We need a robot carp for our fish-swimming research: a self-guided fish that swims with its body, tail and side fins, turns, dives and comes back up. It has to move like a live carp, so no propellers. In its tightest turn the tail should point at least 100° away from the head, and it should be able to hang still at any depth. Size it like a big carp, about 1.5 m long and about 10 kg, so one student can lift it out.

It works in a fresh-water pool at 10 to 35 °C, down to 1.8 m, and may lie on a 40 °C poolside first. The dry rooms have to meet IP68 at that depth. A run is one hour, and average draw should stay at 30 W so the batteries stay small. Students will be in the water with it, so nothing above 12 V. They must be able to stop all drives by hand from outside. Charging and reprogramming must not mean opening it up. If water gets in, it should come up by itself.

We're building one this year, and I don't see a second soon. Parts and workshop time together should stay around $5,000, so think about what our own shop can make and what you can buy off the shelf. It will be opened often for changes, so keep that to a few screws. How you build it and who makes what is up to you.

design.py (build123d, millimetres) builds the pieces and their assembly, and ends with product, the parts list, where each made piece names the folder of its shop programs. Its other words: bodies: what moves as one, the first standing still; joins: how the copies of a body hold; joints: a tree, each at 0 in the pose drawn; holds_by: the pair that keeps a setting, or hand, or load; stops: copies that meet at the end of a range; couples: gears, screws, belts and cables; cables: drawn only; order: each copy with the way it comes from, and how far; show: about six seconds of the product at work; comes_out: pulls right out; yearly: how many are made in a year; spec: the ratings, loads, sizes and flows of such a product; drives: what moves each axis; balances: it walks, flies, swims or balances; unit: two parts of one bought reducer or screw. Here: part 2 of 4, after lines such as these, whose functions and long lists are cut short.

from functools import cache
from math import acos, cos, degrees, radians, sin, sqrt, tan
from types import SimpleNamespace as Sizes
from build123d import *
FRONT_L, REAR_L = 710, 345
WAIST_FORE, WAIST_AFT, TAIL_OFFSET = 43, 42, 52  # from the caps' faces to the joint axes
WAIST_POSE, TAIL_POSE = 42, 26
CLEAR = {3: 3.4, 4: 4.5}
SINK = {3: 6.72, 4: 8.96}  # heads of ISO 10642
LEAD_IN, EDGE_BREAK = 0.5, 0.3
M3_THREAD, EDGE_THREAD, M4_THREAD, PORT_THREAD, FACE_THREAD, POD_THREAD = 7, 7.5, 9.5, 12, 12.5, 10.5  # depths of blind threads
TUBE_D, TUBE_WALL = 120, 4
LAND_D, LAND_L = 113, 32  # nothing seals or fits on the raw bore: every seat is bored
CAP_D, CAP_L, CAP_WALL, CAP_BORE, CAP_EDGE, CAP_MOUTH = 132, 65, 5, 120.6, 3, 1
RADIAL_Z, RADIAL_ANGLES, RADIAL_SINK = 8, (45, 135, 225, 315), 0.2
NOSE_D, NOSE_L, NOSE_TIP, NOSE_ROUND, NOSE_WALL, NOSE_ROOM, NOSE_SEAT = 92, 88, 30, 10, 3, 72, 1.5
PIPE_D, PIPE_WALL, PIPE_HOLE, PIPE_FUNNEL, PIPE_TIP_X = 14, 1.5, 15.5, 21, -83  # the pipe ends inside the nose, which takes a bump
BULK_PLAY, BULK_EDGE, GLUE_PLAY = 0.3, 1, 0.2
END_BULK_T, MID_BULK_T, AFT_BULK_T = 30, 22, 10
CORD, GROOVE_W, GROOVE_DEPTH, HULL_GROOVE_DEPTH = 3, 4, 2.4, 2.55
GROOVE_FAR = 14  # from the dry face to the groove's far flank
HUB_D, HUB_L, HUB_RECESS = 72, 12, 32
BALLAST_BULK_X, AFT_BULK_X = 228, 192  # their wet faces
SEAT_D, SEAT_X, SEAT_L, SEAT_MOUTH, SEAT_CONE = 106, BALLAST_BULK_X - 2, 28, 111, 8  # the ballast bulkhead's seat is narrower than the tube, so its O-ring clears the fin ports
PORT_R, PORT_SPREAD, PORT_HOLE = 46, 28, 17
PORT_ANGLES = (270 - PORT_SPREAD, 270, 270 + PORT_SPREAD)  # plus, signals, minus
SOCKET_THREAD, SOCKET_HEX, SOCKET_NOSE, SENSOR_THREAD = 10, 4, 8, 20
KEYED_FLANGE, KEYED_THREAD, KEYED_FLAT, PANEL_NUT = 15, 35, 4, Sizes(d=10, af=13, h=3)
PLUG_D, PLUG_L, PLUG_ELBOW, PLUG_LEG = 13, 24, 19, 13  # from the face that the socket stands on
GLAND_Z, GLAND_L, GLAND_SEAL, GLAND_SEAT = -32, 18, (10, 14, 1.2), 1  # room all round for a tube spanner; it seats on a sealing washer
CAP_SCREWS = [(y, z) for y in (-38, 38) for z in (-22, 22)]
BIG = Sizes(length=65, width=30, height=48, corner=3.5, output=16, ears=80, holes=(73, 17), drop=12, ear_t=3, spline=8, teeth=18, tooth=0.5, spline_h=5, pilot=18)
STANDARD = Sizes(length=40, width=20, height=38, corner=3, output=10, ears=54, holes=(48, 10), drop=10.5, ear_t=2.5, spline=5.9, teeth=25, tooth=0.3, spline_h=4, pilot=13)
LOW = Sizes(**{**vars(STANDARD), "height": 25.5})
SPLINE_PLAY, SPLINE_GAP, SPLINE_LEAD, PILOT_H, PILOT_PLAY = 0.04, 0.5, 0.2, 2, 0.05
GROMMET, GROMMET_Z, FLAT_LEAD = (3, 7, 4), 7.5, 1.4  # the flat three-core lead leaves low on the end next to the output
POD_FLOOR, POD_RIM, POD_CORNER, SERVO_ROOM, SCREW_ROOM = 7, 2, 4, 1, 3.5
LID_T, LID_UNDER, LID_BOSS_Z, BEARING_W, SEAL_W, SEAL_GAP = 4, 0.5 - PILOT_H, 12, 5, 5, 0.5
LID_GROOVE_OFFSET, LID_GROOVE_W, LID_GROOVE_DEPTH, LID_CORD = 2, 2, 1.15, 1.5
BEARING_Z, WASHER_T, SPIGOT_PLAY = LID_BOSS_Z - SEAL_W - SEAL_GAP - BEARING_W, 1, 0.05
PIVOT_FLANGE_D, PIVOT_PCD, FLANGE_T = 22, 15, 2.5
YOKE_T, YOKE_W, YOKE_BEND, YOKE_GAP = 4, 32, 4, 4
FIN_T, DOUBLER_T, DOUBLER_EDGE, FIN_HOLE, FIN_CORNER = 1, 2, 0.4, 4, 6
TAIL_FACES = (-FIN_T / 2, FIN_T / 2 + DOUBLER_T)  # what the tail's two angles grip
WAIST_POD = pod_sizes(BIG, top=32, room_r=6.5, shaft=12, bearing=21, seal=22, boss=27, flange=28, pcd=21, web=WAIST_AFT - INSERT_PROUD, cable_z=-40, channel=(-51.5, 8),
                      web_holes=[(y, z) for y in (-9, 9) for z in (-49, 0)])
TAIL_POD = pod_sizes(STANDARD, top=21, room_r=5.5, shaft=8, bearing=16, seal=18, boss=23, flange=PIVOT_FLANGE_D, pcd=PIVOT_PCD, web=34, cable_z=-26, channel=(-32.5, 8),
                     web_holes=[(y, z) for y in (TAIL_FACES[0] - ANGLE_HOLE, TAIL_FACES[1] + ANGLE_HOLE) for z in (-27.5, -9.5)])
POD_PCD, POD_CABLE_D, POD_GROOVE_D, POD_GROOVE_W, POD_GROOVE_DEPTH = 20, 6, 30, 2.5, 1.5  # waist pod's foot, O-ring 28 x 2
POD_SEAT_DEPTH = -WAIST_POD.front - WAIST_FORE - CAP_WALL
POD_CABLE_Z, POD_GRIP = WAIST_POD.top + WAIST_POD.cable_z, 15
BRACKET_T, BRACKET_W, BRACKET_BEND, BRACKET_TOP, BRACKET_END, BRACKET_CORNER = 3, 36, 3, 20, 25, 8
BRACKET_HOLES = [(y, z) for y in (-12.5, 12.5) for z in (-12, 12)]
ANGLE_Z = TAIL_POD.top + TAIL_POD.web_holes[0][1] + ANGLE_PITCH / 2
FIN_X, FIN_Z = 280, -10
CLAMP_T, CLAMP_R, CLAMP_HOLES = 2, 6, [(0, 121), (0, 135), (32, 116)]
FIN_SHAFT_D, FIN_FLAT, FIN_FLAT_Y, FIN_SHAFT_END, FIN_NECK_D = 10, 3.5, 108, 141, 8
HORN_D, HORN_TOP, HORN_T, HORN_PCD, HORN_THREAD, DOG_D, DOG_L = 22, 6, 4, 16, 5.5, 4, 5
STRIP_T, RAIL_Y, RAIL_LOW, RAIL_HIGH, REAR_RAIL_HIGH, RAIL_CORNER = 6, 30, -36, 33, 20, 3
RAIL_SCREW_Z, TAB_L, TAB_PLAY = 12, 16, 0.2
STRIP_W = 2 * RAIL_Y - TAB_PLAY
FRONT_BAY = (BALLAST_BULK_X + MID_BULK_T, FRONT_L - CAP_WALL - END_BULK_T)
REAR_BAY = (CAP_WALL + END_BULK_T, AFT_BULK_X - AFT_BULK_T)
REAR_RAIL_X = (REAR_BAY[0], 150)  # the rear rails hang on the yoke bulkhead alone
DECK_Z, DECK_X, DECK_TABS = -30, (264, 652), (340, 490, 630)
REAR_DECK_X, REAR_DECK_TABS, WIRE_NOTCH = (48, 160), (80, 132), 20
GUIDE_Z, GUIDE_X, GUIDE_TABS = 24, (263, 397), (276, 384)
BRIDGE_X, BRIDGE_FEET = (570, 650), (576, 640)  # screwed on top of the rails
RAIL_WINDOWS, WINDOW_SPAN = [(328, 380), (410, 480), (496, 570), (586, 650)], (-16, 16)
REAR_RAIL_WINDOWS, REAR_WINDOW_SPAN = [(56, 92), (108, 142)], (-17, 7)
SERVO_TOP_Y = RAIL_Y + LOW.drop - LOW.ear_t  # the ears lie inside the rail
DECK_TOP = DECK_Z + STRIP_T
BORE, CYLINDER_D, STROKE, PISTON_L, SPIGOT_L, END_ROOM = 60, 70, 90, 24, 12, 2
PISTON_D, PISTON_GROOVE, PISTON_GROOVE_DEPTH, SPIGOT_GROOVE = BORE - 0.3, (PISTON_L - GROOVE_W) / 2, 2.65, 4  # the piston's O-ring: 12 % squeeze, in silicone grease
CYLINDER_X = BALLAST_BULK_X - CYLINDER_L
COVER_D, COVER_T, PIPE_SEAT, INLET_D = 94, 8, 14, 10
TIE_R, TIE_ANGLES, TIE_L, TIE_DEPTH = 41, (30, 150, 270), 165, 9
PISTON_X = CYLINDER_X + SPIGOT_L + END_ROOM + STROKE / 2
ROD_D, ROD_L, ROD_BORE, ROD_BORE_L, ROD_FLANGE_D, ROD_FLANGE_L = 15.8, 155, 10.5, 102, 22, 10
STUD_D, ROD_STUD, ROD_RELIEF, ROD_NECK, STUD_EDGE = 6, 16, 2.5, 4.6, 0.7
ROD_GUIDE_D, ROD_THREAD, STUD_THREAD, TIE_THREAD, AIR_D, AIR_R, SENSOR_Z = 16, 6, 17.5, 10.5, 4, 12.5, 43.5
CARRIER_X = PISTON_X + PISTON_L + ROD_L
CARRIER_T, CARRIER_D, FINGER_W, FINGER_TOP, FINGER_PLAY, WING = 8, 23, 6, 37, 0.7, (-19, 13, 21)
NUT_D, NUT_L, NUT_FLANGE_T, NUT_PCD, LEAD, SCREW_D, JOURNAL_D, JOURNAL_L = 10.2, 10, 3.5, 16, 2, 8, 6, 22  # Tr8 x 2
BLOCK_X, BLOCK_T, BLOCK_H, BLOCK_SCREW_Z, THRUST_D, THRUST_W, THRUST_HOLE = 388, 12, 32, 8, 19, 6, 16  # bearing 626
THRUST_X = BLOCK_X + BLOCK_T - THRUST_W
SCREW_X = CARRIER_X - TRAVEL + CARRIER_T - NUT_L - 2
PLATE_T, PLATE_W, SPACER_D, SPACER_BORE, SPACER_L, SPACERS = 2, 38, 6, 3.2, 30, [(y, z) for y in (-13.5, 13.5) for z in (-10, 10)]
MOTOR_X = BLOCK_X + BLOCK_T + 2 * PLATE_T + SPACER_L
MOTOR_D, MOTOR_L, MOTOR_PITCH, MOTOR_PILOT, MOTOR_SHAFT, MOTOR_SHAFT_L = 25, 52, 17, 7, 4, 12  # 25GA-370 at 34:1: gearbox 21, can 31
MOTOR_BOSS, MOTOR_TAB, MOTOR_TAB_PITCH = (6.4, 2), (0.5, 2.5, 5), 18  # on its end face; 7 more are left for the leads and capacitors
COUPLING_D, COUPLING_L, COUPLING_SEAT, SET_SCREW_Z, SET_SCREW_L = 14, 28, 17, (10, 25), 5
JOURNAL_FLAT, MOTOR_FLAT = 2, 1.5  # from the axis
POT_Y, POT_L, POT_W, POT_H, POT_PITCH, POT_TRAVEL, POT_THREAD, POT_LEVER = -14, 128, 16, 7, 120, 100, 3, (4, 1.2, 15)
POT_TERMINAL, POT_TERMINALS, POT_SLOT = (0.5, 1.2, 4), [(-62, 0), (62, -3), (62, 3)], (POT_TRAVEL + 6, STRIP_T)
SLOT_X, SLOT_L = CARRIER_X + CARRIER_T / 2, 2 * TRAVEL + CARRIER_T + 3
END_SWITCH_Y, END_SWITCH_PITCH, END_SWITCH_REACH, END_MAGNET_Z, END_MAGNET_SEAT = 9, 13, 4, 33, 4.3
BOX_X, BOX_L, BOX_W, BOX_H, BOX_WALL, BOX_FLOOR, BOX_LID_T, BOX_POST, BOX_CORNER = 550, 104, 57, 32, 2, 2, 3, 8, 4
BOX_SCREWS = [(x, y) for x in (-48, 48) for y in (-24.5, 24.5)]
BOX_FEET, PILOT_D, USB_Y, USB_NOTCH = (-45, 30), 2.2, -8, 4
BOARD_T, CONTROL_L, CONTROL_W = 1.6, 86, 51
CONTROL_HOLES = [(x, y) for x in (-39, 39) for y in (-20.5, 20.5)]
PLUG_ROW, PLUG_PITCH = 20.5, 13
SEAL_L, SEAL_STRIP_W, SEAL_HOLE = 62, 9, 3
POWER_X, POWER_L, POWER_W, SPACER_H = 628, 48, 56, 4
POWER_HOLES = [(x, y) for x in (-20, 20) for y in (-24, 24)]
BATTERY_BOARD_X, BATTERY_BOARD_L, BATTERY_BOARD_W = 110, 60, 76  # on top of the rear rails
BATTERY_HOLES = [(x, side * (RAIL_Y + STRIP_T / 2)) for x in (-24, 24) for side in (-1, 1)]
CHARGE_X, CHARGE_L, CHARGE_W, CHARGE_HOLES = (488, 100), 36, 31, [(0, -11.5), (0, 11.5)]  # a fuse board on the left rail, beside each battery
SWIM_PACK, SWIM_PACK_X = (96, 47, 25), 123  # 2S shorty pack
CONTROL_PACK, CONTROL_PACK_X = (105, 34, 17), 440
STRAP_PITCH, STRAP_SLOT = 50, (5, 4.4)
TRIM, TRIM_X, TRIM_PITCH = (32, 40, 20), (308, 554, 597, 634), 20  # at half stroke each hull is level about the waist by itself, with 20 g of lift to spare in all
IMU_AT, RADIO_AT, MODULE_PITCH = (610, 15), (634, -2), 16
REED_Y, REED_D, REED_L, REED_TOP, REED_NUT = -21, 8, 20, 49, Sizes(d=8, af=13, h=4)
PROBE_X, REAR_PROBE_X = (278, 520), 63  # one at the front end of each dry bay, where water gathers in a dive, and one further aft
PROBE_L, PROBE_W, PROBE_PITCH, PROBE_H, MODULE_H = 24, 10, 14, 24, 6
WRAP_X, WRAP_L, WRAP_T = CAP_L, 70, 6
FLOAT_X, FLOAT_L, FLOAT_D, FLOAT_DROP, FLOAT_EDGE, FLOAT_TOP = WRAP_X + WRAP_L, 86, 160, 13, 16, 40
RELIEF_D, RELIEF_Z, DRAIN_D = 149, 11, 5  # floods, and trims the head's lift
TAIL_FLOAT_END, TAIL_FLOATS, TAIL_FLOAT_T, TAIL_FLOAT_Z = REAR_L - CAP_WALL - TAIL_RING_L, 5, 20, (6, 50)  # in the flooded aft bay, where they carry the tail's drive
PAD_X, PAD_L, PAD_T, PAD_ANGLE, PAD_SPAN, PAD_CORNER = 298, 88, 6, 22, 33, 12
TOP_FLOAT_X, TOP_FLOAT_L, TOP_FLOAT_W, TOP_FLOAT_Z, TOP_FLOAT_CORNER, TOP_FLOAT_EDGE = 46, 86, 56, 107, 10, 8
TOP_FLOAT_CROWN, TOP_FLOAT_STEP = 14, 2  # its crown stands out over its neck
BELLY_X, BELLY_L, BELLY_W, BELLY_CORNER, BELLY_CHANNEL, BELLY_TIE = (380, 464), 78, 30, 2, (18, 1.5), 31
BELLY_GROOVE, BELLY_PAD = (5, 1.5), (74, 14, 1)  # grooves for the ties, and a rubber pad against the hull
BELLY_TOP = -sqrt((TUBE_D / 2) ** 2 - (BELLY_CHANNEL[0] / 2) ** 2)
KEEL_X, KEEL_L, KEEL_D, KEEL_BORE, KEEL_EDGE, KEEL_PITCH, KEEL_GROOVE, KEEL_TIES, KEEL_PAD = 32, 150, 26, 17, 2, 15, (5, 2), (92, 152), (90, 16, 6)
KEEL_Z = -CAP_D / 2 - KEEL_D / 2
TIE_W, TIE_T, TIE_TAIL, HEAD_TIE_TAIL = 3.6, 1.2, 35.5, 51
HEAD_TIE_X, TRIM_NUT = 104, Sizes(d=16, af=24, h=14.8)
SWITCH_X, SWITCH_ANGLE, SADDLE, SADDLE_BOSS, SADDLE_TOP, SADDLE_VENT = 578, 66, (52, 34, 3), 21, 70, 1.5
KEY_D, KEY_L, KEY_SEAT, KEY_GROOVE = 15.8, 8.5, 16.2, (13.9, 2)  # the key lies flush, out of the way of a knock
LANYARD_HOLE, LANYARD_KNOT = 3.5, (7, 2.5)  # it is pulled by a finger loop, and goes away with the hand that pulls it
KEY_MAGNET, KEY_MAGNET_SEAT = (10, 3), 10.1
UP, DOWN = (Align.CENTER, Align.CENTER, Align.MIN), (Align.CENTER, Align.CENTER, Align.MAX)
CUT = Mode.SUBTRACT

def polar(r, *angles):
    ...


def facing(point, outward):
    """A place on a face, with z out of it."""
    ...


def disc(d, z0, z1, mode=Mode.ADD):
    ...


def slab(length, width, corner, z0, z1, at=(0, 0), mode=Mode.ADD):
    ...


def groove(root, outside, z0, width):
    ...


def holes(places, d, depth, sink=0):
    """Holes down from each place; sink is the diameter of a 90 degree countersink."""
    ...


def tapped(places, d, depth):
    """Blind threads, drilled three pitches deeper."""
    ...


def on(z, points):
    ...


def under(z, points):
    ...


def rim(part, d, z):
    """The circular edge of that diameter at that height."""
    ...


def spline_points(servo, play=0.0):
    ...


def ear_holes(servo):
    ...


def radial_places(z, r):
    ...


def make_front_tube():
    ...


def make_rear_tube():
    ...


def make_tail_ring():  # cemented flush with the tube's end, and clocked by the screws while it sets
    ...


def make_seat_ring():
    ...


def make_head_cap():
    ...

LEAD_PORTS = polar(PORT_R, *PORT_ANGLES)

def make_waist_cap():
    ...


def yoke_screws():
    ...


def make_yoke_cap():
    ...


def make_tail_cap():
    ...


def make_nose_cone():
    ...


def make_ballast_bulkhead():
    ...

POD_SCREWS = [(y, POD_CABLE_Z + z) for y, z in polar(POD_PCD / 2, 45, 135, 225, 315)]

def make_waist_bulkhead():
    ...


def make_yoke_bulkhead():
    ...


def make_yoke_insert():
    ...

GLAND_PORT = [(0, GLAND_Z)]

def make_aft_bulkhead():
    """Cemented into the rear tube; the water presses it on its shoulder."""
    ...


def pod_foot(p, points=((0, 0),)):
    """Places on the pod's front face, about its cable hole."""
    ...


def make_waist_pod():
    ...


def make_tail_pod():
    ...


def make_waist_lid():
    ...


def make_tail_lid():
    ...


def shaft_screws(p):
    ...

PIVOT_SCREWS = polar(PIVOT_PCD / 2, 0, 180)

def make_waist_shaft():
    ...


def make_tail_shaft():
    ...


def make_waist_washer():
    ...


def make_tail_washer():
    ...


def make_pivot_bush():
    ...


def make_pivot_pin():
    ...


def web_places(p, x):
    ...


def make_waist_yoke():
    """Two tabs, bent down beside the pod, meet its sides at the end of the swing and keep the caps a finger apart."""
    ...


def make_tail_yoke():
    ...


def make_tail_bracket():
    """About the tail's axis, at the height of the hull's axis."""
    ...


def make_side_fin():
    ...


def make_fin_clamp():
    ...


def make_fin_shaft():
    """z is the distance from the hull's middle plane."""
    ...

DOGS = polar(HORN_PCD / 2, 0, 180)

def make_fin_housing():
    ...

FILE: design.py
PIPE_SEAT_D = PIPE_D - 0.1


def make_cylinder_cover():
    with BuildPart() as cover:
        disc(COVER_D, -COVER_T, 0)
        disc(PISTON_D, 0, SPIGOT_L)
        chamfer(rim(cover, PISTON_D, SPIGOT_L) + rim(cover, COVER_D, -COVER_T), BULK_EDGE)
        groove(BORE - 2 * GROOVE_DEPTH, BORE, SPIGOT_GROOVE, GROOVE_W)
        disc(INLET_D, -COVER_T, SPIGOT_L, CUT)
        holes(under(-COVER_T, [(0, 0)]), PIPE_SEAT_D, PIPE_SEAT, PIPE_SEAT_D + 2 * LEAD_IN)
        holes(on(0, polar(TIE_R, *TIE_ANGLES)), CLEAR[4], COVER_T)
    return cover.part


def make_piston():
    with BuildPart() as piston:
        disc(PISTON_D, 0, PISTON_L)
        chamfer(piston.edges().filter_by(GeomType.CIRCLE), BULK_EDGE)
        groove(BORE - 2 * PISTON_GROOVE_DEPTH, BORE, PISTON_GROOVE, GROOVE_W)
        tapped(on(PISTON_L, [(0, 0)]), STUD_D, STUD_THREAD)
    return piston.part


NUT_SCREWS = polar(NUT_PCD / 2, 45, 135, 225, 315)


def make_push_rod():
    with BuildPart() as rod:
        disc(STUD_D, -ROD_STUD, 0)
        disc(ROD_D, 0, ROD_L)
        disc(ROD_FLANGE_D, ROD_L - ROD_FLANGE_L, ROD_L)
        chamfer(rim(rod, STUD_D, -ROD_STUD), STUD_EDGE)
        chamfer(rim(rod, ROD_D, 0), LEAD_IN)
        groove(ROD_NECK, STUD_D, -ROD_RELIEF, ROD_RELIEF)
        disc(ROD_BORE, ROD_L - ROD_BORE_L, ROD_L, CUT)
        tapped(on(ROD_L, NUT_SCREWS), 3, ROD_THREAD)
    return rod.part


def make_plunger_carrier():
    tip, low, high = WING
    with BuildPart() as carrier:
        with BuildSketch():
            Circle(CARRIER_D / 2)
            Rectangle(FINGER_W, FINGER_TOP, align=(Align.CENTER, Align.MIN))
            with Locations((0, low)):
                Rectangle(-tip, high - low, align=(Align.MAX, Align.MIN))
            Circle(ROD_BORE / 2, mode=CUT)
            with Locations(*NUT_SCREWS):
                Circle(CLEAR[3] / 2, mode=CUT)
        extrude(amount=CARRIER_T)
        with Locations((POT_Y, (low + high) / 2, CARRIER_T / 2)):  # the potentiometer's lever
            Box(POT_LEVER[1] + 0.8, high - low, POT_LEVER[0] + 0.3, mode=CUT)
        holes([facing((FINGER_W / 2, END_MAGNET_Z, CARRIER_T / 2), (1, 0, 0))], END_MAGNET_SEAT, 2)
    return carrier.part


BLOCK_PLACES = [facing((side * RAIL_Y, y, BLOCK_T / 2), (side, 0, 0)) for side in (-1, 1) for y in (-BLOCK_SCREW_Z, BLOCK_SCREW_Z)]


def make_bearing_block():
    with BuildPart() as block:
        Box(2 * RAIL_Y, BLOCK_H, BLOCK_T, align=UP)
        disc(THRUST_HOLE, 0, BLOCK_T, CUT)
        holes(on(BLOCK_T, [(0, 0)]), THRUST_D, THRUST_W, THRUST_D + LEAD_IN)
        tapped(on(BLOCK_T, SPACERS), 3, M3_THREAD)
        tapped(BLOCK_PLACES, 4, M4_THREAD)
    return block.part


def drive_plate(bore, screws=()):
    with BuildPart() as plate:
        with BuildSketch():
            RectangleRounded(PLATE_W, BLOCK_H, RAIL_CORNER)
            Circle(bore / 2, mode=CUT)
            with Locations(*SPACERS, *screws):
                Circle(CLEAR[3] / 2, mode=CUT)
        extrude(amount=PLATE_T)
    return plate.part


MOTOR_SCREWS = polar(MOTOR_PITCH / 2, 0, 180)


def make_bearing_retainer():
    return drive_plate(THRUST_HOLE)


def make_motor_plate():
    return drive_plate(MOTOR_PILOT + 0.2, MOTOR_SCREWS)


def make_motor_spacer():
    with BuildPart() as spacer:
        disc(SPACER_D, 0, SPACER_L)
        disc(SPACER_BORE, 0, SPACER_L, CUT)
    return spacer.part


SET_SCREW_PLACES = [facing((0, COUPLING_D / 2, z), (0, 1, 0)) for z in SET_SCREW_Z]
COUPLING_NOSE = (9, 3)  # bears on the bearing's inner ring


def make_coupling():
    with BuildPart() as coupling:
        disc(COUPLING_NOSE[0], 0, COUPLING_NOSE[1])
        disc(COUPLING_D, COUPLING_NOSE[1], COUPLING_L)
        holes(under(0, [(0, 0)]), JOURNAL_D, COUPLING_SEAT, JOURNAL_D + LEAD_IN)
        disc(MOTOR_SHAFT, 0, COUPLING_L, CUT)
        holes(SET_SCREW_PLACES, 3, COUPLING_D / 2)
    return coupling.part


# ---------------------------------------------------------------- frames and control box
def hub_screws(*middles):
    return [(x, z) for x in middles for z in (-RAIL_SCREW_Z, RAIL_SCREW_Z)]


def rail(span, high, tabs, windows, window_span, screws):
    with BuildSketch() as plate:
        with Locations((sum(span) / 2, (RAIL_LOW + high) / 2)):
            RectangleRounded(span[1] - span[0], high - RAIL_LOW, RAIL_CORNER)
        with Locations(*[(x, z + STRIP_T / 2) for x, z in tabs]):
            Rectangle(TAB_L + TAB_PLAY, STRIP_T + TAB_PLAY, mode=CUT)
        for x0, x1 in windows:
            with Locations(((x0 + x1) / 2, sum(window_span) / 2)):
                RectangleRounded(x1 - x0, window_span[1] - window_span[0], 2 * RAIL_CORNER, mode=CUT)
        with Locations(*screws):
            Circle(CLEAR[4] / 2, mode=CUT)
    return plate.sketch


FRONT_RAIL_SCREWS, REAR_RAIL_SCREWS = hub_screws(FRONT_BAY[0] + HUB_L / 2, FRONT_BAY[1] - HUB_L / 2), hub_screws(REAR_BAY[0] + HUB_L / 2)
BLOCK_SCREWS = [(BLOCK_X + BLOCK_T / 2, z) for z in (-BLOCK_SCREW_Z, BLOCK_SCREW_Z)]
FIN_EAR_HOLES = [(FIN_X - x, FIN_Z + z) for x, z in ear_holes(LOW)]
BRIDGE_PLACES = [facing((x, RAIL_HIGH, STRIP_T / 2), (0, 1, 0)) for x in BRIDGE_FEET]
BATTERY_BOARD_PLACES = [facing((BATTERY_BOARD_X + x, REAR_RAIL_HIGH, STRIP_T / 2), (0, 1, 0)) for x, y in BATTERY_HOLES if y > 0]
FRONT_CHARGE_SCREWS, REAR_CHARGE_SCREWS = ([(x + u, z) for u, z in CHARGE_HOLES] for x in CHARGE_X)


def make_front_rail():
    tabs = [(x, z) for z, row in ((DECK_Z, DECK_TABS), (GUIDE_Z, GUIDE_TABS)) for x in row]
    with BuildPart() as strip:
        extrude(rail(FRONT_BAY, RAIL_HIGH, tabs, RAIL_WINDOWS, WINDOW_SPAN, FRONT_RAIL_SCREWS + BLOCK_SCREWS), amount=STRIP_T)
        with Locations((FIN_X - LOW.output + LOW.length / 2, FIN_Z)):
            Box(LOW.length + 0.6, LOW.width + 0.6, STRIP_T, align=UP, mode=CUT)
        holes(on(STRIP_T, FIN_EAR_HOLES), CLEAR[3], STRIP_T)
        holes(on(STRIP_T, FRONT_CHARGE_SCREWS), 3, STRIP_T)
        tapped(BRIDGE_PLACES, 3, EDGE_THREAD)
    return strip.part


def make_rear_rail():
    with BuildPart() as strip:
        extrude(rail(REAR_RAIL_X, REAR_RAIL_HIGH, [(x, DECK_Z) for x in REAR_DECK_TABS], REAR_RAIL_WINDOWS, REAR_WINDOW_SPAN, REAR_RAIL_SCREWS), amount=STRIP_T)
        holes(on(STRIP_T, REAR_CHARGE_SCREWS), 3, STRIP_T)
        tapped(BATTERY_BOARD_PLACES, 3, EDGE_THREAD)
    return strip.part


def tabbed_strip(span, tabs, threads=(), plain=(), slots=(), sink=0):
    """A strip between the rails; slots are (x, y, length, width)."""
    with BuildPart() as strip:
        with BuildSketch():
            with Locations((sum(span) / 2, 0)):
                Rectangle(span[1] - span[0], STRIP_W)
            with Locations(*[(x, 0) for x in tabs]):
                Rectangle(TAB_L, 2 * (RAIL_Y + STRIP_T))
            for x, y, length, width in slots:
                with Locations((x, y)):
                    Rectangle(length, width, mode=CUT)
        extrude(amount=STRIP_T)
        for points, d, head in ((threads, 3, 0), (plain, CLEAR[3], sink)):
            if points:
                holes(on(STRIP_T, points), d, STRIP_T, head)
    return strip.part


def pair(x, pitch, y=0):
    return [(x - pitch / 2, y), (x + pitch / 2, y)]


def strap_slots(x, pack):
    return [(at, side * (pack[1] + STRAP_SLOT[1]) / 2, *STRAP_SLOT) for at, _ in pair(x, STRAP_PITCH) for side in (-1, 1)]


POWER_SCREWS = [(POWER_X + x, y) for x, y in POWER_HOLES]
PROBE_SCREWS, REAR_PROBE_SCREWS = [at for x in PROBE_X for at in pair(x, PROBE_PITCH)], pair(REAR_PROBE_X, PROBE_PITCH)
DECK_THREADS = [(BOX_X + x, 0) for x in BOX_FEET] + POWER_SCREWS + PROBE_SCREWS
TRIM_SCREWS = [at for x in TRIM_X for at in pair(x, TRIM_PITCH)]
END_SWITCH_X = [x for x, _ in pair(SLOT_X, STROKE + 2 * END_SWITCH_REACH)]
GUIDE_THREADS = [at for x in END_SWITCH_X for at in pair(x, END_SWITCH_PITCH, END_SWITCH_Y)]
MODULE_SCREWS = [at for x, y in (IMU_AT, RADIO_AT) for at in pair(x, MODULE_PITCH, y)]
POT_SCREWS, REED_AT = pair(SLOT_X, POT_PITCH, POT_Y), (SWITCH_X, REED_Y)
BRIDGE_SCREWS = [(x, side * (RAIL_Y + STRIP_T / 2)) for x in BRIDGE_FEET for side in (-1, 1)]


def make_front_deck():
    return tabbed_strip(DECK_X, DECK_TABS, DECK_THREADS, TRIM_SCREWS, strap_slots(CONTROL_PACK_X, CONTROL_PACK), SINK[3])


def make_rear_deck():
    notches = [(REAR_DECK_X[0], side * RAIL_Y, 2 * WIRE_NOTCH, 2 * WIRE_NOTCH) for side in (-1, 1)]  # the wires from the waist rise through them
    return tabbed_strip(REAR_DECK_X, REAR_DECK_TABS, REAR_PROBE_SCREWS, slots=strap_slots(SWIM_PACK_X, SWIM_PACK) + notches)


def make_guide_plate():
    return tabbed_strip(GUIDE_X, GUIDE_TABS, GUIDE_THREADS, POT_SCREWS, [(SLOT_X, 0, SLOT_L, FINGER_W + FINGER_PLAY), (SLOT_X, POT_Y, *POT_SLOT)])


def make_sensor_bridge():
    with BuildPart() as bridge:
        slab(BRIDGE_X[1] - BRIDGE_X[0], 2 * (RAIL_Y + STRIP_T + 2), RAIL_CORNER, 0, STRIP_T, (sum(BRIDGE_X) / 2, 0))
        holes(on(STRIP_T, MODULE_SCREWS), 3, STRIP_T)
        holes(on(STRIP_T, [REED_AT]), REED_D, STRIP_T)
        holes(on(STRIP_T, BRIDGE_SCREWS), CLEAR[3], STRIP_T)
    return bridge.part


def make_trim_weight():
    with BuildPart() as weight:
        Box(*TRIM, align=DOWN)
        tapped(on(0, pair(0, TRIM_PITCH)), 3, M3_THREAD)
    return weight.part


def make_control_box():
    with BuildPart() as box:
        slab(BOX_L, BOX_W, BOX_CORNER, 0, BOX_H)
        slab(BOX_L - 2 * BOX_WALL, BOX_W - 2 * BOX_WALL, BOX_CORNER - BOX_WALL, BOX_FLOOR, BOX_H, mode=CUT)
        with Locations(*BOX_SCREWS):
            disc(7, BOX_FLOOR, BOX_H)
        with Locations(*CONTROL_HOLES):
            disc(6.5, BOX_FLOOR, BOX_FLOOR + BOX_POST)
        holes(on(BOX_H, BOX_SCREWS), PILOT_D, 9)
        holes(on(BOX_FLOOR + BOX_POST, CONTROL_HOLES), PILOT_D, BOX_POST + 0.8)
        holes(on(BOX_FLOOR, [(x, 0) for x in BOX_FEET]), CLEAR[3], BOX_FLOOR)
        holes(under(0, pair(PROBE_X[1] - BOX_X, PROBE_PITCH)), CLEAR[4], BOX_FLOOR / 2)  # room for the tips of the probe's screws
        with Locations((BOX_L / 2, USB_Y, BOX_H)):
            Box(2 * BOX_WALL, USB_NOTCH, USB_NOTCH, align=DOWN, mode=CUT)
    return box.part


def make_box_lid():
    with BuildPart() as lid:
        slab(BOX_L, BOX_W, BOX_CORNER, 0, BOX_LID_T)
        for side in (-1, 1):  # windows for the cable seals, which lie on a ledge
            slab(SEAL_L, SEAL_STRIP_W, 2, 1, BOX_LID_T, (0, side * PLUG_ROW), CUT)
            slab(SEAL_L - 3, SEAL_STRIP_W - 3, 1, 0, 1, (0, side * PLUG_ROW), CUT)
        holes(on(BOX_LID_T, BOX_SCREWS), CLEAR[3], BOX_LID_T)
    return lid.part


def make_cable_seal():  # a drip guard, slit by hand to each hole for its lead
    with BuildPart() as seal:
        with BuildSketch():
            RectangleRounded(SEAL_L, SEAL_STRIP_W, 2)
            with GridLocations(PLUG_PITCH, 0, 5, 1):
                Circle(SEAL_HOLE / 2, mode=CUT)
        extrude(amount=BOX_LID_T - 1)
    return seal.part


def bare_board(length, width, screws):
    with BuildPart() as board:
        with BuildSketch():
            Rectangle(length, width)
            with Locations(*screws):
                Circle(3.2 / 2, mode=CUT)
        extrude(amount=BOARD_T)
    return board.part


def make_controller_board():
    return bare_board(CONTROL_L, CONTROL_W, CONTROL_HOLES)


def make_power_board():
    return bare_board(POWER_L, POWER_W, POWER_HOLES)


def make_battery_board():
    return bare_board(BATTERY_BOARD_L, BATTERY_BOARD_W, BATTERY_HOLES)


def make_charge_board():
    return bare_board(CHARGE_L, CHARGE_W, CHARGE_HOLES)


# ---------------------------------------------------------------- floats, weights and switch
WRAP_SEAM = 2  # degrees left open


def make_head_wrap():
    with BuildPart() as wrap:
        with BuildSketch(Plane.XZ):
            with Locations((TUBE_D / 2, 0)):
                Rectangle(WRAP_T, WRAP_L, align=Align.MIN)
        revolve(axis=Axis.Z, revolution_arc=360 - WRAP_SEAM)
    return wrap.part


FLOAT_DRAIN = [facing((0, -FLOAT_DROP - FLOAT_D / 2, FLOAT_L / 2), (0, -1, 0))]


def make_head_float():
    with BuildPart() as cheeks:
        with Locations((0, -FLOAT_DROP)):
            disc(FLOAT_D, 0, FLOAT_L)
        fillet(cheeks.edges().filter_by(GeomType.CIRCLE), FLOAT_EDGE)
        disc(TUBE_D, 0, FLOAT_L, CUT)
        with Locations((0, -FLOAT_DROP)):
            disc(RELIEF_D, RELIEF_Z, FLOAT_L - RELIEF_Z, CUT)
        with Locations((0, FLOAT_TOP, -1)):
            Box(FLOAT_D, FLOAT_D, 2 * FLOAT_L, align=(Align.CENTER, Align.MIN, Align.MIN), mode=CUT)
        holes(FLOAT_DRAIN, DRAIN_D, FLOAT_D - RELIEF_D)
    return cheeks.part


def make_side_float():
    with BuildPart() as pad:
        with BuildSketch(Plane.XZ):
            with Locations((TUBE_D / 2 + PAD_T / 2, 0)):
                Rectangle(PAD_T, PAD_L)
        revolve(axis=Axis.Z, revolution_arc=PAD_SPAN)
        fillet([e for e in pad.edges().filter_by(GeomType.LINE) if abs(e.length - PAD_T) < 1e-6], PAD_CORNER)
    return pad.part


TOP_FLOAT_NECK = (TOP_FLOAT_L - 2 * TOP_FLOAT_STEP, TOP_FLOAT_W - 2 * TOP_FLOAT_STEP, TOP_FLOAT_CORNER - TOP_FLOAT_STEP)


def make_top_float():
    with BuildPart() as block:
        slab(TOP_FLOAT_L, TOP_FLOAT_W, TOP_FLOAT_CORNER, TOP_FLOAT_Z - TOP_FLOAT_CROWN, TOP_FLOAT_Z)
        fillet(block.edges().group_by(Axis.Z)[-1], TOP_FLOAT_EDGE)
        slab(*TOP_FLOAT_NECK, TUBE_D / 3, TOP_FLOAT_Z - TOP_FLOAT_CROWN)
        Cylinder(CAP_D / 2, 2 * TOP_FLOAT_L, rotation=(0, 90, 0), mode=CUT)
    return block.part


def make_tail_float():
    low, high = TAIL_FLOAT_Z
    with BuildPart() as block:
        with BuildSketch():
            Circle(LAND_D / 2)
            with Locations((0, (low + high) / 2)):
                Rectangle(TUBE_D, high - low, mode=Mode.INTERSECT)
        extrude(amount=TAIL_FLOAT_T)
    return block.part


def make_belly_weight():
    with BuildPart() as weight:
        with BuildSketch(Plane.YZ):
            with Locations((0, -BELLY_W / 2)):
                RectangleRounded(BELLY_W, BELLY_W, BELLY_CORNER)
            Rectangle(*BELLY_CHANNEL, align=(Align.CENTER, Align.MAX), mode=CUT)
        extrude(amount=BELLY_L / 2, both=True)
        with Locations(*on(-BELLY_W, pair(0, 2 * BELLY_TIE))):
            Box(BELLY_GROOVE[0], BELLY_W, BELLY_GROOVE[1], align=UP, mode=CUT)
    return weight.part


def make_belly_pad():
    with BuildPart() as pad:
        slab(*BELLY_PAD[:2], 2, 0, BELLY_PAD[2])
    return pad.part


KEEL_GROOVES = [z - KEEL_GROOVE[0] / 2 for z in range(KEEL_PITCH, KEEL_L, KEEL_PITCH)]


def make_keel_weight():
    with BuildPart() as weight:
        disc(KEEL_D, 0, KEEL_L)
        chamfer(weight.edges().filter_by(GeomType.CIRCLE), KEEL_EDGE)
        disc(KEEL_BORE, 0, KEEL_L, CUT)
        for z in KEEL_GROOVES:
            groove(KEEL_D - 2 * KEEL_GROOVE[1], KEEL_D, z, KEEL_GROOVE[0])
    return weight.part


def make_keel_pad():
    with BuildPart() as pad:
        slab(*KEEL_PAD[:2], 2, 0, KEEL_PAD[2])
    return pad.part


def make_switch_saddle():
    """z runs out from the hull's axis."""
    with BuildPart() as saddle:
        slab(*SADDLE[:2], 4, TUBE_D / 3, SADDLE_TOP)
        Cylinder(TUBE_D / 2 + SADDLE[2], 2 * SADDLE[0], rotation=(0, 90, 0), mode=Mode.INTERSECT)
        disc(SADDLE_BOSS, TUBE_D / 3, SADDLE_TOP)
        Cylinder(TUBE_D / 2, 2 * SADDLE[0], rotation=(0, 90, 0), mode=CUT)
        holes(on(SADDLE_TOP, [(0, 0)]), KEY_SEAT, KEY_L, KEY_SEAT + 2 * LEAD_IN)
        with Locations((0, 0, SADDLE_TOP)):  # lets out the air under the key
            Box(SADDLE_VENT, SADDLE[1], KEY_L, align=(Align.CENTER, Align.MIN, Align.MAX), mode=CUT)
    return saddle.part


KEY_GROOVE_Z = -(KEY_L + KEY_GROOVE[1]) / 2


def make_switch_key():
    with BuildPart() as key:
        disc(KEY_D, -KEY_L, 0)
        chamfer(rim(key, KEY_D, -KEY_L), LEAD_IN)
        groove(KEY_GROOVE[0], KEY_SEAT, KEY_GROOVE_Z, KEY_GROOVE[1])
        for d, depth in ((KEY_MAGNET_SEAT, KEY_MAGNET[1]), (LANYARD_KNOT[0], KEY_MAGNET[1] + LANYARD_KNOT[1]), (LANYARD_HOLE, KEY_L)):  # the lanyard's knot lies behind the magnet
            holes(under(-KEY_L, [(0, 0)]), d, depth)
    return key.part


# ---------------------------------------------------------------- bought parts
def socket(af, top, depth):
    with BuildSketch(Plane.XY.offset(top)) as hexagon:
        RegularPolygon(af / 2, 6, major_radius=False)
    extrude(hexagon.sketch, amount=-depth, mode=CUT)


@cache
def make_screw(kind, d, length):
    with BuildPart() as screw:
        disc(d, -length, 0)
        if kind == "ISO4762":
            disc({3: 5.5, 4: 7}[d], 0, d)
            socket({3: 2.5, 4: 3}[d], d, d / 2)
        elif kind == "ISO7380":
            Cone(0.95 * d, 0.5 * d, 0.55 * d, align=UP)
            socket({3: 2, 4: 2.5}[d], 0.55 * d, d / 3)
        elif kind == "ISO10642":
            Cone(d / 2, SINK[d] / 2, (SINK[d] - d) / 2, align=DOWN)
            socket({3: 2, 4: 2.5}[d], 0, 0.4 * d)
        elif kind == "TAPPING":
            disc(5.5, 0, 2.4)
    return screw.part


@cache
def make_nut(d, af, height):
    with BuildPart() as nut:
        with BuildSketch():
            RegularPolygon(af / 2, 6, major_radius=False)
            Circle(d / 2, mode=CUT)
        extrude(amount=height)
    return nut.part


@cache
def make_ring(bore, outside, height):
    with BuildPart() as ring:
        disc(outside, 0, height)
        disc(bore, 0, height, CUT)
    return ring.part


@cache
def make_lip_seal(shaft, outside, width):
    """Its open side, at the top, faces the water."""
    with BuildPart() as seal:
        disc(outside, 0, width)
        disc(shaft - 0.4, 0, width, CUT)
        disc(shaft + 4, width / 2, width, CUT)
    return seal.part


@cache
def make_puck(d, height):
    with BuildPart() as puck:
        disc(d, 0, height)
    return puck.part


@cache
def make_o_ring(bore, cord):
    with BuildPart() as ring:
        Torus((bore + cord) / 2, cord / 2)
    return ring.part


def make_lid_ring(p):
    out = LID_GROOVE_OFFSET
    with BuildPart() as ring:
        with BuildSketch(mode=Mode.PRIVATE) as course:
            RectangleRounded(p.room_l + 2 * out, p.room_w + 2 * out, p.room_r + out)
        path = course.wire()
        with BuildSketch(Plane(path @ 0, z_dir=path % 0)):
            Circle(LID_CORD / 2)
        sweep(path=path)
    return ring.part

def make_gland():
    with BuildPart() as gland:
        disc(10, -7, 7)
        with BuildSketch():
            RegularPolygon(13 / 2, 6, major_radius=False)
        extrude(amount=3.5)
        disc(14.5, 5.5, GLAND_L)
        fillet(rim(gland, 14.5, GLAND_L), 2.5)
        disc(4, -7, GLAND_L, CUT)
    return gland.part


def make_servo_case(s):
    at = (s.output - s.length / 2, 0)
    with BuildPart() as case:
        slab(s.length, s.width, s.corner, -s.height, -PILOT_H, at)
        disc(s.pilot - PILOT_PLAY, -PILOT_H, 0)
        slab(s.ears, s.width - 2, 3, -s.drop, s.ear_t - s.drop, at)
        holes(under(-s.drop, ear_holes(s)), CLEAR[3], s.ear_t)
        disc(s.spline + 2.1, -8, 0, CUT)
        with Locations((s.output + GROMMET[0] / 2, 0, GROMMET_Z - s.height)):
            Box(*GROMMET)
    return case.part


def make_servo_output(s):
    with BuildPart() as output:
        disc(s.spline + 2, -7.95, 0)
        with BuildSketch():
            Polygon(*spline_points(s), align=None)
        extrude(amount=s.spline_h)
        holes(on(s.spline_h, [(0, 0)]), 3, HORN_THREAD)
    return output.part


def make_servo_horn():
    with BuildPart() as horn:
        disc(LOW.spline + 3, SPLINE_GAP, HORN_TOP)
        disc(HORN_D, HORN_TOP - HORN_T, HORN_TOP)
        with BuildSketch() as teeth:
            Polygon(*spline_points(LOW, SPLINE_PLAY), align=None)
        extrude(teeth.sketch, amount=LOW.spline_h, mode=CUT)
        holes(on(HORN_TOP, [(0, 0)]), 3.2, HORN_TOP, SINK[3])
        holes(on(HORN_TOP, DOGS), 3, HORN_T)
    return horn.part


def make_shoulder_screw():
    with BuildPart() as screw:
        disc(3, -HORN_T, 0)
        disc(DOG_D, 0, DOG_L)
        disc(7, DOG_L, DOG_L + 3)
        socket(2, DOG_L + 3, 1.5)
    return screw.part


def flat_at(level, z0, z1):
    """The flat that a set screw bears on."""
    with Locations((0, level, z0)):
        Box(SCREW_D, SCREW_D, z1 - z0, align=(Align.CENTER, Align.MIN, Align.MIN), mode=CUT)


def make_lead_screw():
    with BuildPart() as screw:
        disc(SCREW_D, SCREW_X - THRUST_X, 0)
        disc(JOURNAL_D, 0, JOURNAL_L)
        flat_at(JOURNAL_FLAT, THRUST_W + SET_SCREW_Z[0] - 2, THRUST_W + SET_SCREW_Z[0] + 1.6)  # its shoulder takes the thrust of the water
    return screw.part


def make_lead_nut():
    with BuildPart() as nut:
        disc(ROD_FLANGE_D, 0, NUT_FLANGE_T)
        disc(NUT_D, -NUT_L, NUT_FLANGE_T + 1.5)
        disc(SCREW_D + 0.1, -NUT_L, NUT_L, CUT)
        holes(on(NUT_FLANGE_T, NUT_SCREWS), 3.5, NUT_FLANGE_T)
    return nut.part


def make_gearmotor():
    with BuildPart() as motor:
        disc(MOTOR_D, 0, MOTOR_L)
        disc(MOTOR_PILOT, -2.5, 0)
        disc(MOTOR_BOSS[0], MOTOR_L, MOTOR_L + MOTOR_BOSS[1])
        with Locations(*on(MOTOR_L, pair(0, MOTOR_TAB_PITCH))):
            Box(*MOTOR_TAB, align=UP)
        disc(MOTOR_SHAFT + 0.1, -2.5, 8, CUT)
        holes(under(0, MOTOR_SCREWS), 3, 5.5)
    return motor.part


def make_gearmotor_shaft():
    with BuildPart() as shaft:
        disc(MOTOR_SHAFT, -MOTOR_SHAFT_L, 7.95)
        flat_at(MOTOR_FLAT, -MOTOR_SHAFT_L, -4)
    return shaft.part


def make_pot():
    """z = 0 is its cover, with the lever's slot and both threads."""
    with BuildPart() as pot:
        Box(POT_L, POT_W, POT_H, align=UP)
        Box(POT_TRAVEL + POT_LEVER[0] + 6, POT_LEVER[1] + 0.2, 2, align=UP, mode=CUT)
        with Locations((0, 0, 2)):
            Box(POT_TRAVEL + POT_LEVER[0] + 6, 6.2, 3.2, align=UP, mode=CUT)
        holes(under(0, pair(0, POT_PITCH)), 3, POT_THREAD)
        with Locations(*on(POT_H, POT_TERMINALS)):
            Box(*POT_TERMINAL, align=UP)
    return pot.part


def make_pot_slider():
    with BuildPart() as slider:
        with Locations((0, 0, 2.1)):
            Box(POT_LEVER[0] + 6, 6, 3, align=UP)
            Box(*POT_LEVER[:2], POT_LEVER[2] + 2.1, align=DOWN)
    return slider.part


@cache
def make_module(length, width, height, pitch, sink=0):
    """A potted sensor or radio with two screw holes."""
    with BuildPart() as module:
        slab(length, width, 1, 0, height)
        holes(on(height, pair(0, pitch)), 3.2, height, sink)
    return module.part


def make_pack(size):
    with BuildPart() as pack:
        Box(*size, align=UP)
        fillet(pack.edges().filter_by(Axis.X), 2)
    return pack.part


def make_depth_sensor():
    with BuildPart() as sensor:
        disc(16, 0, 8)
        disc(10, -SENSOR_THREAD, 0)
        disc(5, 6, 8, CUT)
    return sensor.part


def make_bulkhead_socket():
    with BuildPart() as panel_socket:
        disc(10, -SOCKET_THREAD, SOCKET_HEX + SOCKET_NOSE)
        with BuildSketch():
            RegularPolygon(13 / 2, 6, major_radius=False)
        extrude(amount=SOCKET_HEX)
    return panel_socket.part


@cache
def make_keyed_socket():
    """Its flat lies toward +y, opposite the elbow of its plug."""
    with BuildPart() as panel_socket:
        disc(10, -KEYED_THREAD, 0)
        with Locations((0, KEYED_FLAT, 0)):
            Box(10, 10, KEYED_THREAD, align=(Align.CENTER, Align.MIN, Align.MAX), mode=CUT)
        disc(KEYED_FLANGE, 0, SOCKET_HEX)
        disc(10, SOCKET_HEX, SOCKET_HEX + SOCKET_NOSE)
    return panel_socket.part


def make_charge_socket():
    """With its cap screwed on."""
    top = SOCKET_HEX + SOCKET_NOSE + 1
    with BuildPart() as panel_socket:
        add(make_bulkhead_socket())
        disc(11, SOCKET_HEX, top)
        chamfer(rim(panel_socket, 11, top), 1)
    return panel_socket.part


@cache
def make_plug(elbow):
    """As it sits on its socket; an elbow points to -y."""
    with BuildPart() as plug:
        disc(PLUG_D, SOCKET_HEX, PLUG_L)
        fillet(rim(plug, PLUG_D, PLUG_L), 1)
        disc(10, SOCKET_HEX, SOCKET_HEX + SOCKET_NOSE, CUT)
        if elbow:
            with Locations(facing((0, 0, PLUG_ELBOW), (0, -1, 0))):
                Cylinder(3.5, PLUG_LEG, align=UP)
    return plug.part


def make_relief_valve():
    with BuildPart() as valve:
        disc(10, -SOCKET_THREAD, 0)
        disc(16, 0, 10)
        chamfer(rim(valve, 16, 10), 1)
        holes(on(10, [(0, 0)]), 8, 2)
        holes(under(-SOCKET_THREAD, [(0, 0)]), 5, SOCKET_THREAD)
    return valve.part


def tie_loop(radius, half_width, depth, corner):
    """The shape that a tie takes round the hull and a load under it, whose corners are centred at (half_width, -depth)."""
    reach = sqrt(half_width ** 2 + depth ** 2)
    angle = degrees(acos((radius - corner) / reach) - acos(half_width / reach))
    (x, y), (u, v) = polar(radius, angle)[0], polar(corner, angle)[0]
    side = [(x, y), (half_width + u, v - depth), (half_width, -depth - corner)]
    with BuildSketch() as loop:
        Circle(radius)
        with Locations(*{(half_width, -depth), (-half_width, -depth)}):
            Circle(corner)
        Polygon(*dict.fromkeys([(-a, b) for a, b in side] + side[::-1]), align=None)
    return loop.sketch


def make_tie(radius, half_width, depth, corner, head_at, tail):
    with BuildPart() as tie:
        with BuildSketch():
            add(tie_loop(radius + TIE_T, half_width, depth, corner + TIE_T))
            add(tie_loop(radius, half_width, depth, corner), mode=CUT)
        extrude(amount=TIE_W / 2, both=True)
        with Locations(head_at):
            Box(5, 5, TIE_W + 1, align=(Align.CENTER, Align.MAX, Align.CENTER))
            Box(TIE_T, tail, TIE_W, align=(Align.CENTER, Align.MAX, Align.CENTER))
    return tie.part


def make_strap(pack):
    """A tie round a battery and the deck."""
    height = pack[2] + STRIP_T
    with BuildPart() as strap:
        with BuildSketch(Plane.YZ):
            with Locations((0, height / 2 - STRIP_T)):
                RectangleRounded(pack[1] + 2 * TIE_T, height + 2 * TIE_T, TIE_T)
                Rectangle(pack[1], height, mode=CUT)
        extrude(amount=TIE_W / 2, both=True)
    return strap.part


# ---------------------------------------------------------------- places
def aft(x, y=0, z=0):
    """A piece's z points aft, its y up."""
    return Location(Plane((x, y, z), x_dir=(0, 1, 0), z_dir=(1, 0, 0)))


def fore(x, y=0, z=0):
    return Location(Plane((x, y, z), x_dir=(0, -1, 0), z_dir=(-1, 0, 0)))


def upright(y):
    """A flat piece that stands along the hull, from y toward the left."""
    return Location(Plane.XZ.offset(-y))


def spots(frame, places):
    return [frame * (p if isinstance(p, Location) else Pos(*p)) for p in places]


FLIP, SIDES = Rot(180, 0, 0), (-1, 1)  # left, right
BELLY_DEPTH = BELLY_W - BELLY_GROOVE[1] - BELLY_TOP
AXIS_Z = BELLY_DEPTH + TIE_T / 2 + TIE_TAIL
FRONT = Pos(0, 0, AXIS_Z)
WAIST = FRONT * Pos(FRONT_L + WAIST_FORE, 0, 0)
REAR = WAIST * Rot(0, 0, -WAIST_POSE) * Pos(WAIST_AFT, 0, 0)
TAIL = REAR * Pos(REAR_L + TAIL_OFFSET, 0, 0)
BLADE = TAIL * Rot(0, 0, -TAIL_POSE)
WAIST_FIXED, TAIL_FIXED = WAIST * Pos(0, 0, WAIST_POD.top), TAIL * Pos(0, 0, TAIL_POD.top)
WAIST_TURNED, TAIL_TURNED = WAIST_FIXED * Rot(0, 0, -WAIST_POSE), TAIL_FIXED * Rot(0, 0, -TAIL_POSE)
PODS = [(WAIST_POD, WAIST_FIXED, WAIST_TURNED), (TAIL_POD, TAIL_FIXED, TAIL_TURNED)]
BALLAST_BULK, WAIST_BULK = FRONT * aft(BALLAST_BULK_X), FRONT * fore(FRONT_L - CAP_WALL)
YOKE_BULK, AFT_BULK = REAR * aft(CAP_WALL), REAR * fore(AFT_BULK_X)
END_BULKS, TAIL_RING = (WAIST_BULK, YOKE_BULK), REAR * fore(REAR_L - CAP_WALL)
GLAND = AFT_BULK * under(0, GLAND_PORT)[0]
FIN_AXES = [FRONT * Location(Plane((FIN_X, 0, FIN_Z), x_dir=(-side, 0, 0), z_dir=(0, side, 0))) for side in SIDES]
FIN_SERVOS = [FRONT * Location(Plane((FIN_X, side * SERVO_TOP_Y, FIN_Z), x_dir=(-1, 0, 0), z_dir=(0, side, 0))) for side in SIDES]
HORNS = [axis * Pos(0, 0, SERVO_TOP_Y) for axis in FIN_AXES]
CLAMP_TOP = FIN_Z - FIN_FLAT
CLAMP_UNDER = CLAMP_TOP - 2 * CLAMP_T - DOUBLER_T - FIN_T
PISTON, CARRIER, COVER = FRONT * aft(PISTON_X), FRONT * aft(CARRIER_X), FRONT * aft(CYLINDER_X)
BLOCK, THRUST, MOTOR = FRONT * aft(BLOCK_X), FRONT * aft(THRUST_X), FRONT * aft(MOTOR_X)
COUPLING = THRUST * Pos(0, 0, THRUST_W)
BOX, POWER = FRONT * Pos(BOX_X, 0, DECK_TOP), FRONT * Pos(POWER_X, 0, DECK_TOP + SPACER_H)
CONTROL, BATTERY_BOARD = BOX * Pos(0, 0, BOX_FLOOR + BOX_POST), REAR * Pos(BATTERY_BOARD_X, 0, REAR_RAIL_HIGH)
GUIDE_TOP, BRIDGE_TOP = GUIDE_Z + STRIP_T, RAIL_HIGH + STRIP_T
POT, CHARGE_Y = FRONT * Pos(SLOT_X, POT_Y, GUIDE_TOP), -RAIL_Y - STRIP_T - SPACER_H
CHARGE_BOARDS = [hull * Location(Plane((x, CHARGE_Y, 0), x_dir=(way, 0, 0), z_dir=(0, -1, 0))) for hull, x, way in zip((FRONT, REAR), CHARGE_X, (1, -1))]
SPACED_BOARDS = [(POWER, POWER_HOLES), *((frame, CHARGE_HOLES) for frame in CHARGE_BOARDS)]
SWITCH = FRONT * Pos(SWITCH_X, 0, 0) * Rot(90 - SWITCH_ANGLE, 0, 0)
KEY = SWITCH * Pos(0, 0, SADDLE_TOP)


def port(frame, angle):
    """On a bulkhead's wet face, with z out of it and y up."""
    return frame * Pos(*polar(PORT_R, angle)[0]) * Rot(0, 180, 0)


VALVES, CHARGE_PORTS = [port(WAIST_BULK, 180), port(YOKE_BULK, 0)], [port(WAIST_BULK, 0), port(YOKE_BULK, 180)]
POWER_PORTS, SIGNAL_PORTS = ([port(frame, angle) for frame in END_BULKS for angle in angles] for angles in (PORT_ANGLES[::2], PORT_ANGLES[1:2]))
TAIL_PORT = TAIL_FIXED * pod_foot(TAIL_POD)[0]
TAIL_CLAMPS = [BLADE * Pos(TAIL_POD.web, y, ANGLE_Z) * Rot(90 - 90 * side, 0, 0) for side, y in zip(SIDES, TAIL_FACES)]
WRAP_R, RADIAL_R = TUBE_D / 2 + WRAP_T, CAP_D / 2 - RADIAL_SINK
TRIM_NUT_Z = -WRAP_R - TRIM_NUT.af / 2
NUT_DEPTH = -TRIM_NUT_Z - sqrt(TRIM_NUT.d ** 2 - TIE_W ** 2) / 2
KEEL_ROOT = KEEL_D / 2 - KEEL_GROOVE[1]


def fin_layer(side, top, thickness):
    return FRONT * Pos(FIN_X, 0, top - thickness * (side > 0)) * Rot(90 - 90 * side, 0, 0)


def fin_holes(z, points):
    return [(FIN_X + x, side * y, z) for side in SIDES for x, y in points]


def rail_heads(points):
    return [facing((x, side * (RAIL_Y + STRIP_T), z), (0, side, 0)) for side in SIDES for x, z in points]


if __name__ == "__main__":
    cap3, button3, sunk3 = (lambda length, kind=kind: make_screw(kind, 3, length) for kind in ("ISO4762", "ISO7380", "ISO10642"))
    cap4, button4, sunk4 = (lambda length, kind=kind: make_screw(kind, 4, length) for kind in ("ISO4762", "ISO7380", "ISO10642"))
    nut3, washer4, front_rail, rear_rail = make_nut(3, 5.5, 4), make_ring(4.3, 9, 0.8), make_front_rail(), make_rear_rail()
    probe = make_module(PROBE_L, PROBE_W, PROBE_H, PROBE_PITCH, SINK[3])
    fin_clamp, side_fin, fin_shaft, fin_housing, belly_weight = make_fin_clamp(), make_side_fin(), make_fin_shaft(), make_fin_housing(), make_belly_weight()
    belly_tie = make_tie(TUBE_D / 2, BELLY_W / 2, BELLY_DEPTH - 0.3, 0.3, (-8, -BELLY_DEPTH - TIE_T / 2), TIE_TAIL)
    keel_tie = make_tie(TUBE_D / 2, 0, -KEEL_Z, KEEL_ROOT, (0, KEEL_Z - KEEL_ROOT - TIE_T / 2), 6)
    head_tie = make_tie(WRAP_R, TRIM_NUT.h / 2, NUT_DEPTH - 0.3, 0.3, (12, 1.5 - NUT_DEPTH), HEAD_TIE_TAIL)
    assembly = Compound(children=[
        FRONT * aft(CAP_WALL) * make_front_tube(),  # Front tube-1
        FRONT * aft(SEAT_X) * make_seat_ring(),  # Seat ring-1
        FRONT * aft(0) * make_head_cap(),  # Head cap-1
        FRONT * fore(NOSE_SEAT) * make_nose_cone(),  # Nose cone-1
        FRONT * fore(FRONT_L) * make_waist_cap(),  # Waist cap-1
        REAR * aft(CAP_WALL) * make_rear_tube(),  # Rear tube-1
        REAR * aft(0) * make_yoke_cap(),  # Yoke cap-1
        REAR * fore(REAR_L) * make_tail_cap(),  # Tail cap-1
        BALLAST_BULK * make_ballast_bulkhead(),  # Ballast bulkhead-1
        WAIST_BULK * make_waist_bulkhead(),  # Waist bulkhead-1
        YOKE_BULK * make_yoke_bulkhead(),  # Yoke bulkhead-1
        AFT_BULK * make_aft_bulkhead(),  # Aft bulkhead-1
        TAIL_RING * make_tail_ring(),  # Tail ring-1
        *[at * Pos(0, 0, END_BULK_T - GROOVE_FAR + GROOVE_W / 2) * make_o_ring(LAND_D - 2 * HULL_GROOVE_DEPTH, CORD) for at in END_BULKS],  # Hull O-ring
        BALLAST_BULK * Pos(0, 0, MID_BULK_T - GROOVE_FAR + GROOVE_W / 2) * make_o_ring(SEAT_D - 2 * HULL_GROOVE_DEPTH, CORD),  # Seat O-ring-1
        *[at * sunk4(20) for frame in (*END_BULKS, TAIL_RING) for at in spots(frame, radial_places(RADIAL_Z, RADIAL_R))],  # Hull screw
        *[at * sunk4(16) for at in spots(WAIST_BULK, under(-CAP_WALL, CAP_SCREWS))],  # Cap screw
        *[at * make_keyed_socket() for at in POWER_PORTS],  # Power socket
        *[at * make_plug(True) for at in POWER_PORTS],  # Power plug
        *[at * make_keyed_socket() for at in SIGNAL_PORTS],  # Signal socket
        *[at * make_nut(PANEL_NUT.d, PANEL_NUT.af, PANEL_NUT.h) for frame in END_BULKS for at in spots(frame, on(END_BULK_T, LEAD_PORTS))],  # Socket nut, thread lock
        *[at * make_plug(True) for at in SIGNAL_PORTS],  # Signal plug
        TAIL_PORT * make_bulkhead_socket(),  # Tail socket-1
        TAIL_PORT * make_plug(False),  # Tail plug-1
        GLAND * make_ring(*GLAND_SEAL),  # Gland seal-1
        GLAND * Pos(0, 0, GLAND_SEAT) * make_gland(),  # Gland-1
        *[at * make_relief_valve() for at in VALVES],  # Relief valve
        *[at * make_charge_socket() for at in CHARGE_PORTS],  # Charge socket
        *[at * make_depth_sensor() for at in spots(BALLAST_BULK, under(0, [(0, SENSOR_Z)]))],  # Depth sensor

        WAIST_FIXED * make_waist_pod(),  # Waist pod-1
        WAIST_FIXED * make_waist_lid(),  # Waist lid-1
        WAIST_FIXED * make_servo_case(BIG),  # Waist servo-1
        WAIST_TURNED * make_servo_output(BIG),  # Waist servo output-1
        WAIST_FIXED * Pos(WAIST_POD.middle, 0, POD_RIM - LID_GROOVE_DEPTH / 2) * make_lid_ring(WAIST_POD),  # Waist lid O-ring-1
        WAIST_FIXED * aft(WAIST_POD.front + POD_GROOVE_DEPTH / 2, 0, WAIST_POD.cable_z) * make_o_ring(28, 2),  # Pod O-ring-1
        WAIST_FIXED * Pos(0, 0, BEARING_Z) * make_ring(15.3, WAIST_POD.bearing, BEARING_W),  # Waist bearing outer ring-1
        WAIST_TURNED * Pos(0, 0, BEARING_Z) * make_ring(WAIST_POD.shaft, 14.9, BEARING_W),  # Waist bearing inner ring-1
        WAIST_FIXED * Pos(0, 0, LID_BOSS_Z - SEAL_W) * make_lip_seal(WAIST_POD.shaft, WAIST_POD.seal, SEAL_W),  # Waist shaft seal-1
        WAIST_FIXED * Pos(0, 0, LID_BOSS_Z) * make_waist_washer(),  # Waist thrust washer-1
        WAIST_TURNED * make_waist_shaft(),  # Waist shaft-1
        WAIST_TURNED * make_waist_yoke(),  # Waist yoke-1
        *[at * make_yoke_insert() for at in spots(YOKE_BULK, under(0, yoke_screws()))],  # Yoke insert
        *[at * sunk4(12) for at in spots(WAIST_TURNED, web_places(WAIST_POD, WAIST_POD.web - YOKE_T))],  # Yoke screw, thread lock
        *[at * washer4 for at in spots(WAIST_BULK, on(POD_SEAT_DEPTH + POD_GRIP, POD_SCREWS))],  # Washer
        *[at * cap4(25) for at in spots(WAIST_BULK, on(POD_SEAT_DEPTH + POD_GRIP + 0.8, POD_SCREWS))],  # Pod screw, thread lock
        TAIL_FIXED * make_tail_pod(),  # Tail pod-1
        TAIL_FIXED * make_tail_lid(),  # Tail lid-1
        TAIL_FIXED * make_servo_case(STANDARD),  # Tail servo-1
        TAIL_TURNED * make_servo_output(STANDARD),  # Tail servo output-1
        TAIL_FIXED * Pos(TAIL_POD.middle, 0, POD_RIM - LID_GROOVE_DEPTH / 2) * make_lid_ring(TAIL_POD),  # Tail lid O-ring-1
        TAIL_FIXED * Pos(0, 0, BEARING_Z) * make_ring(11, TAIL_POD.bearing, BEARING_W),  # Tail bearing outer ring-1
        TAIL_TURNED * Pos(0, 0, BEARING_Z) * make_ring(TAIL_POD.shaft, 10.6, BEARING_W),  # Tail bearing inner ring-1
        TAIL_FIXED * Pos(0, 0, LID_BOSS_Z - SEAL_W) * make_lip_seal(TAIL_POD.shaft, TAIL_POD.seal, SEAL_W),  # Tail shaft seal-1
        TAIL_FIXED * Pos(0, 0, LID_BOSS_Z) * make_tail_washer(),  # Tail thrust washer-1
        TAIL_TURNED * make_tail_shaft(),  # Tail shaft-1
        TAIL_TURNED * make_tail_yoke(),  # Tail yoke-1
        *[at * cap3(8) for p, fixed, _ in PODS for at in spots(fixed, under(-p.servo.drop, ear_holes(p.servo)))],  # Servo screw, thread lock
        *[at * sunk3(10) for p, fixed, _ in PODS for at in spots(fixed, on(POD_RIM + LID_T, p.lid_screws))],  # Lid screw, thread lock
        *[fixed * Pos(0, 0, p.bottom) * make_pivot_bush() for p, fixed, _ in PODS],  # Pivot bush
        *[turned * Pos(0, 0, p.lower - YOKE_T) * make_pivot_pin() for p, _, turned in PODS],  # Pivot pin
        *[at * button3(6) for p, _, turned in PODS for at in spots(turned, on(p.upper + YOKE_T + FLANGE_T, shaft_screws(p)))],  # Shaft screw, thread lock
        *[at * button3(6) for p, _, turned in PODS for at in spots(turned, under(p.lower - YOKE_T - FLANGE_T, PIVOT_SCREWS))],  # Pivot screw, thread lock
        TAIL * make_tail_bracket(),  # Tail bracket-1
        *[REAR * aft(REAR_L + BRACKET_T, y, z) * button4(16) for y, z in BRACKET_HOLES],  # Bracket screw
        *[REAR * fore(REAR_L - CAP_WALL, y, z) * washer4 for y, z in BRACKET_HOLES],  # Washer
        *[REAR * fore(REAR_L - CAP_WALL - 0.8, y, z) * make_nut(4, 7, 5) for y, z in BRACKET_HOLES],  # Lock nut
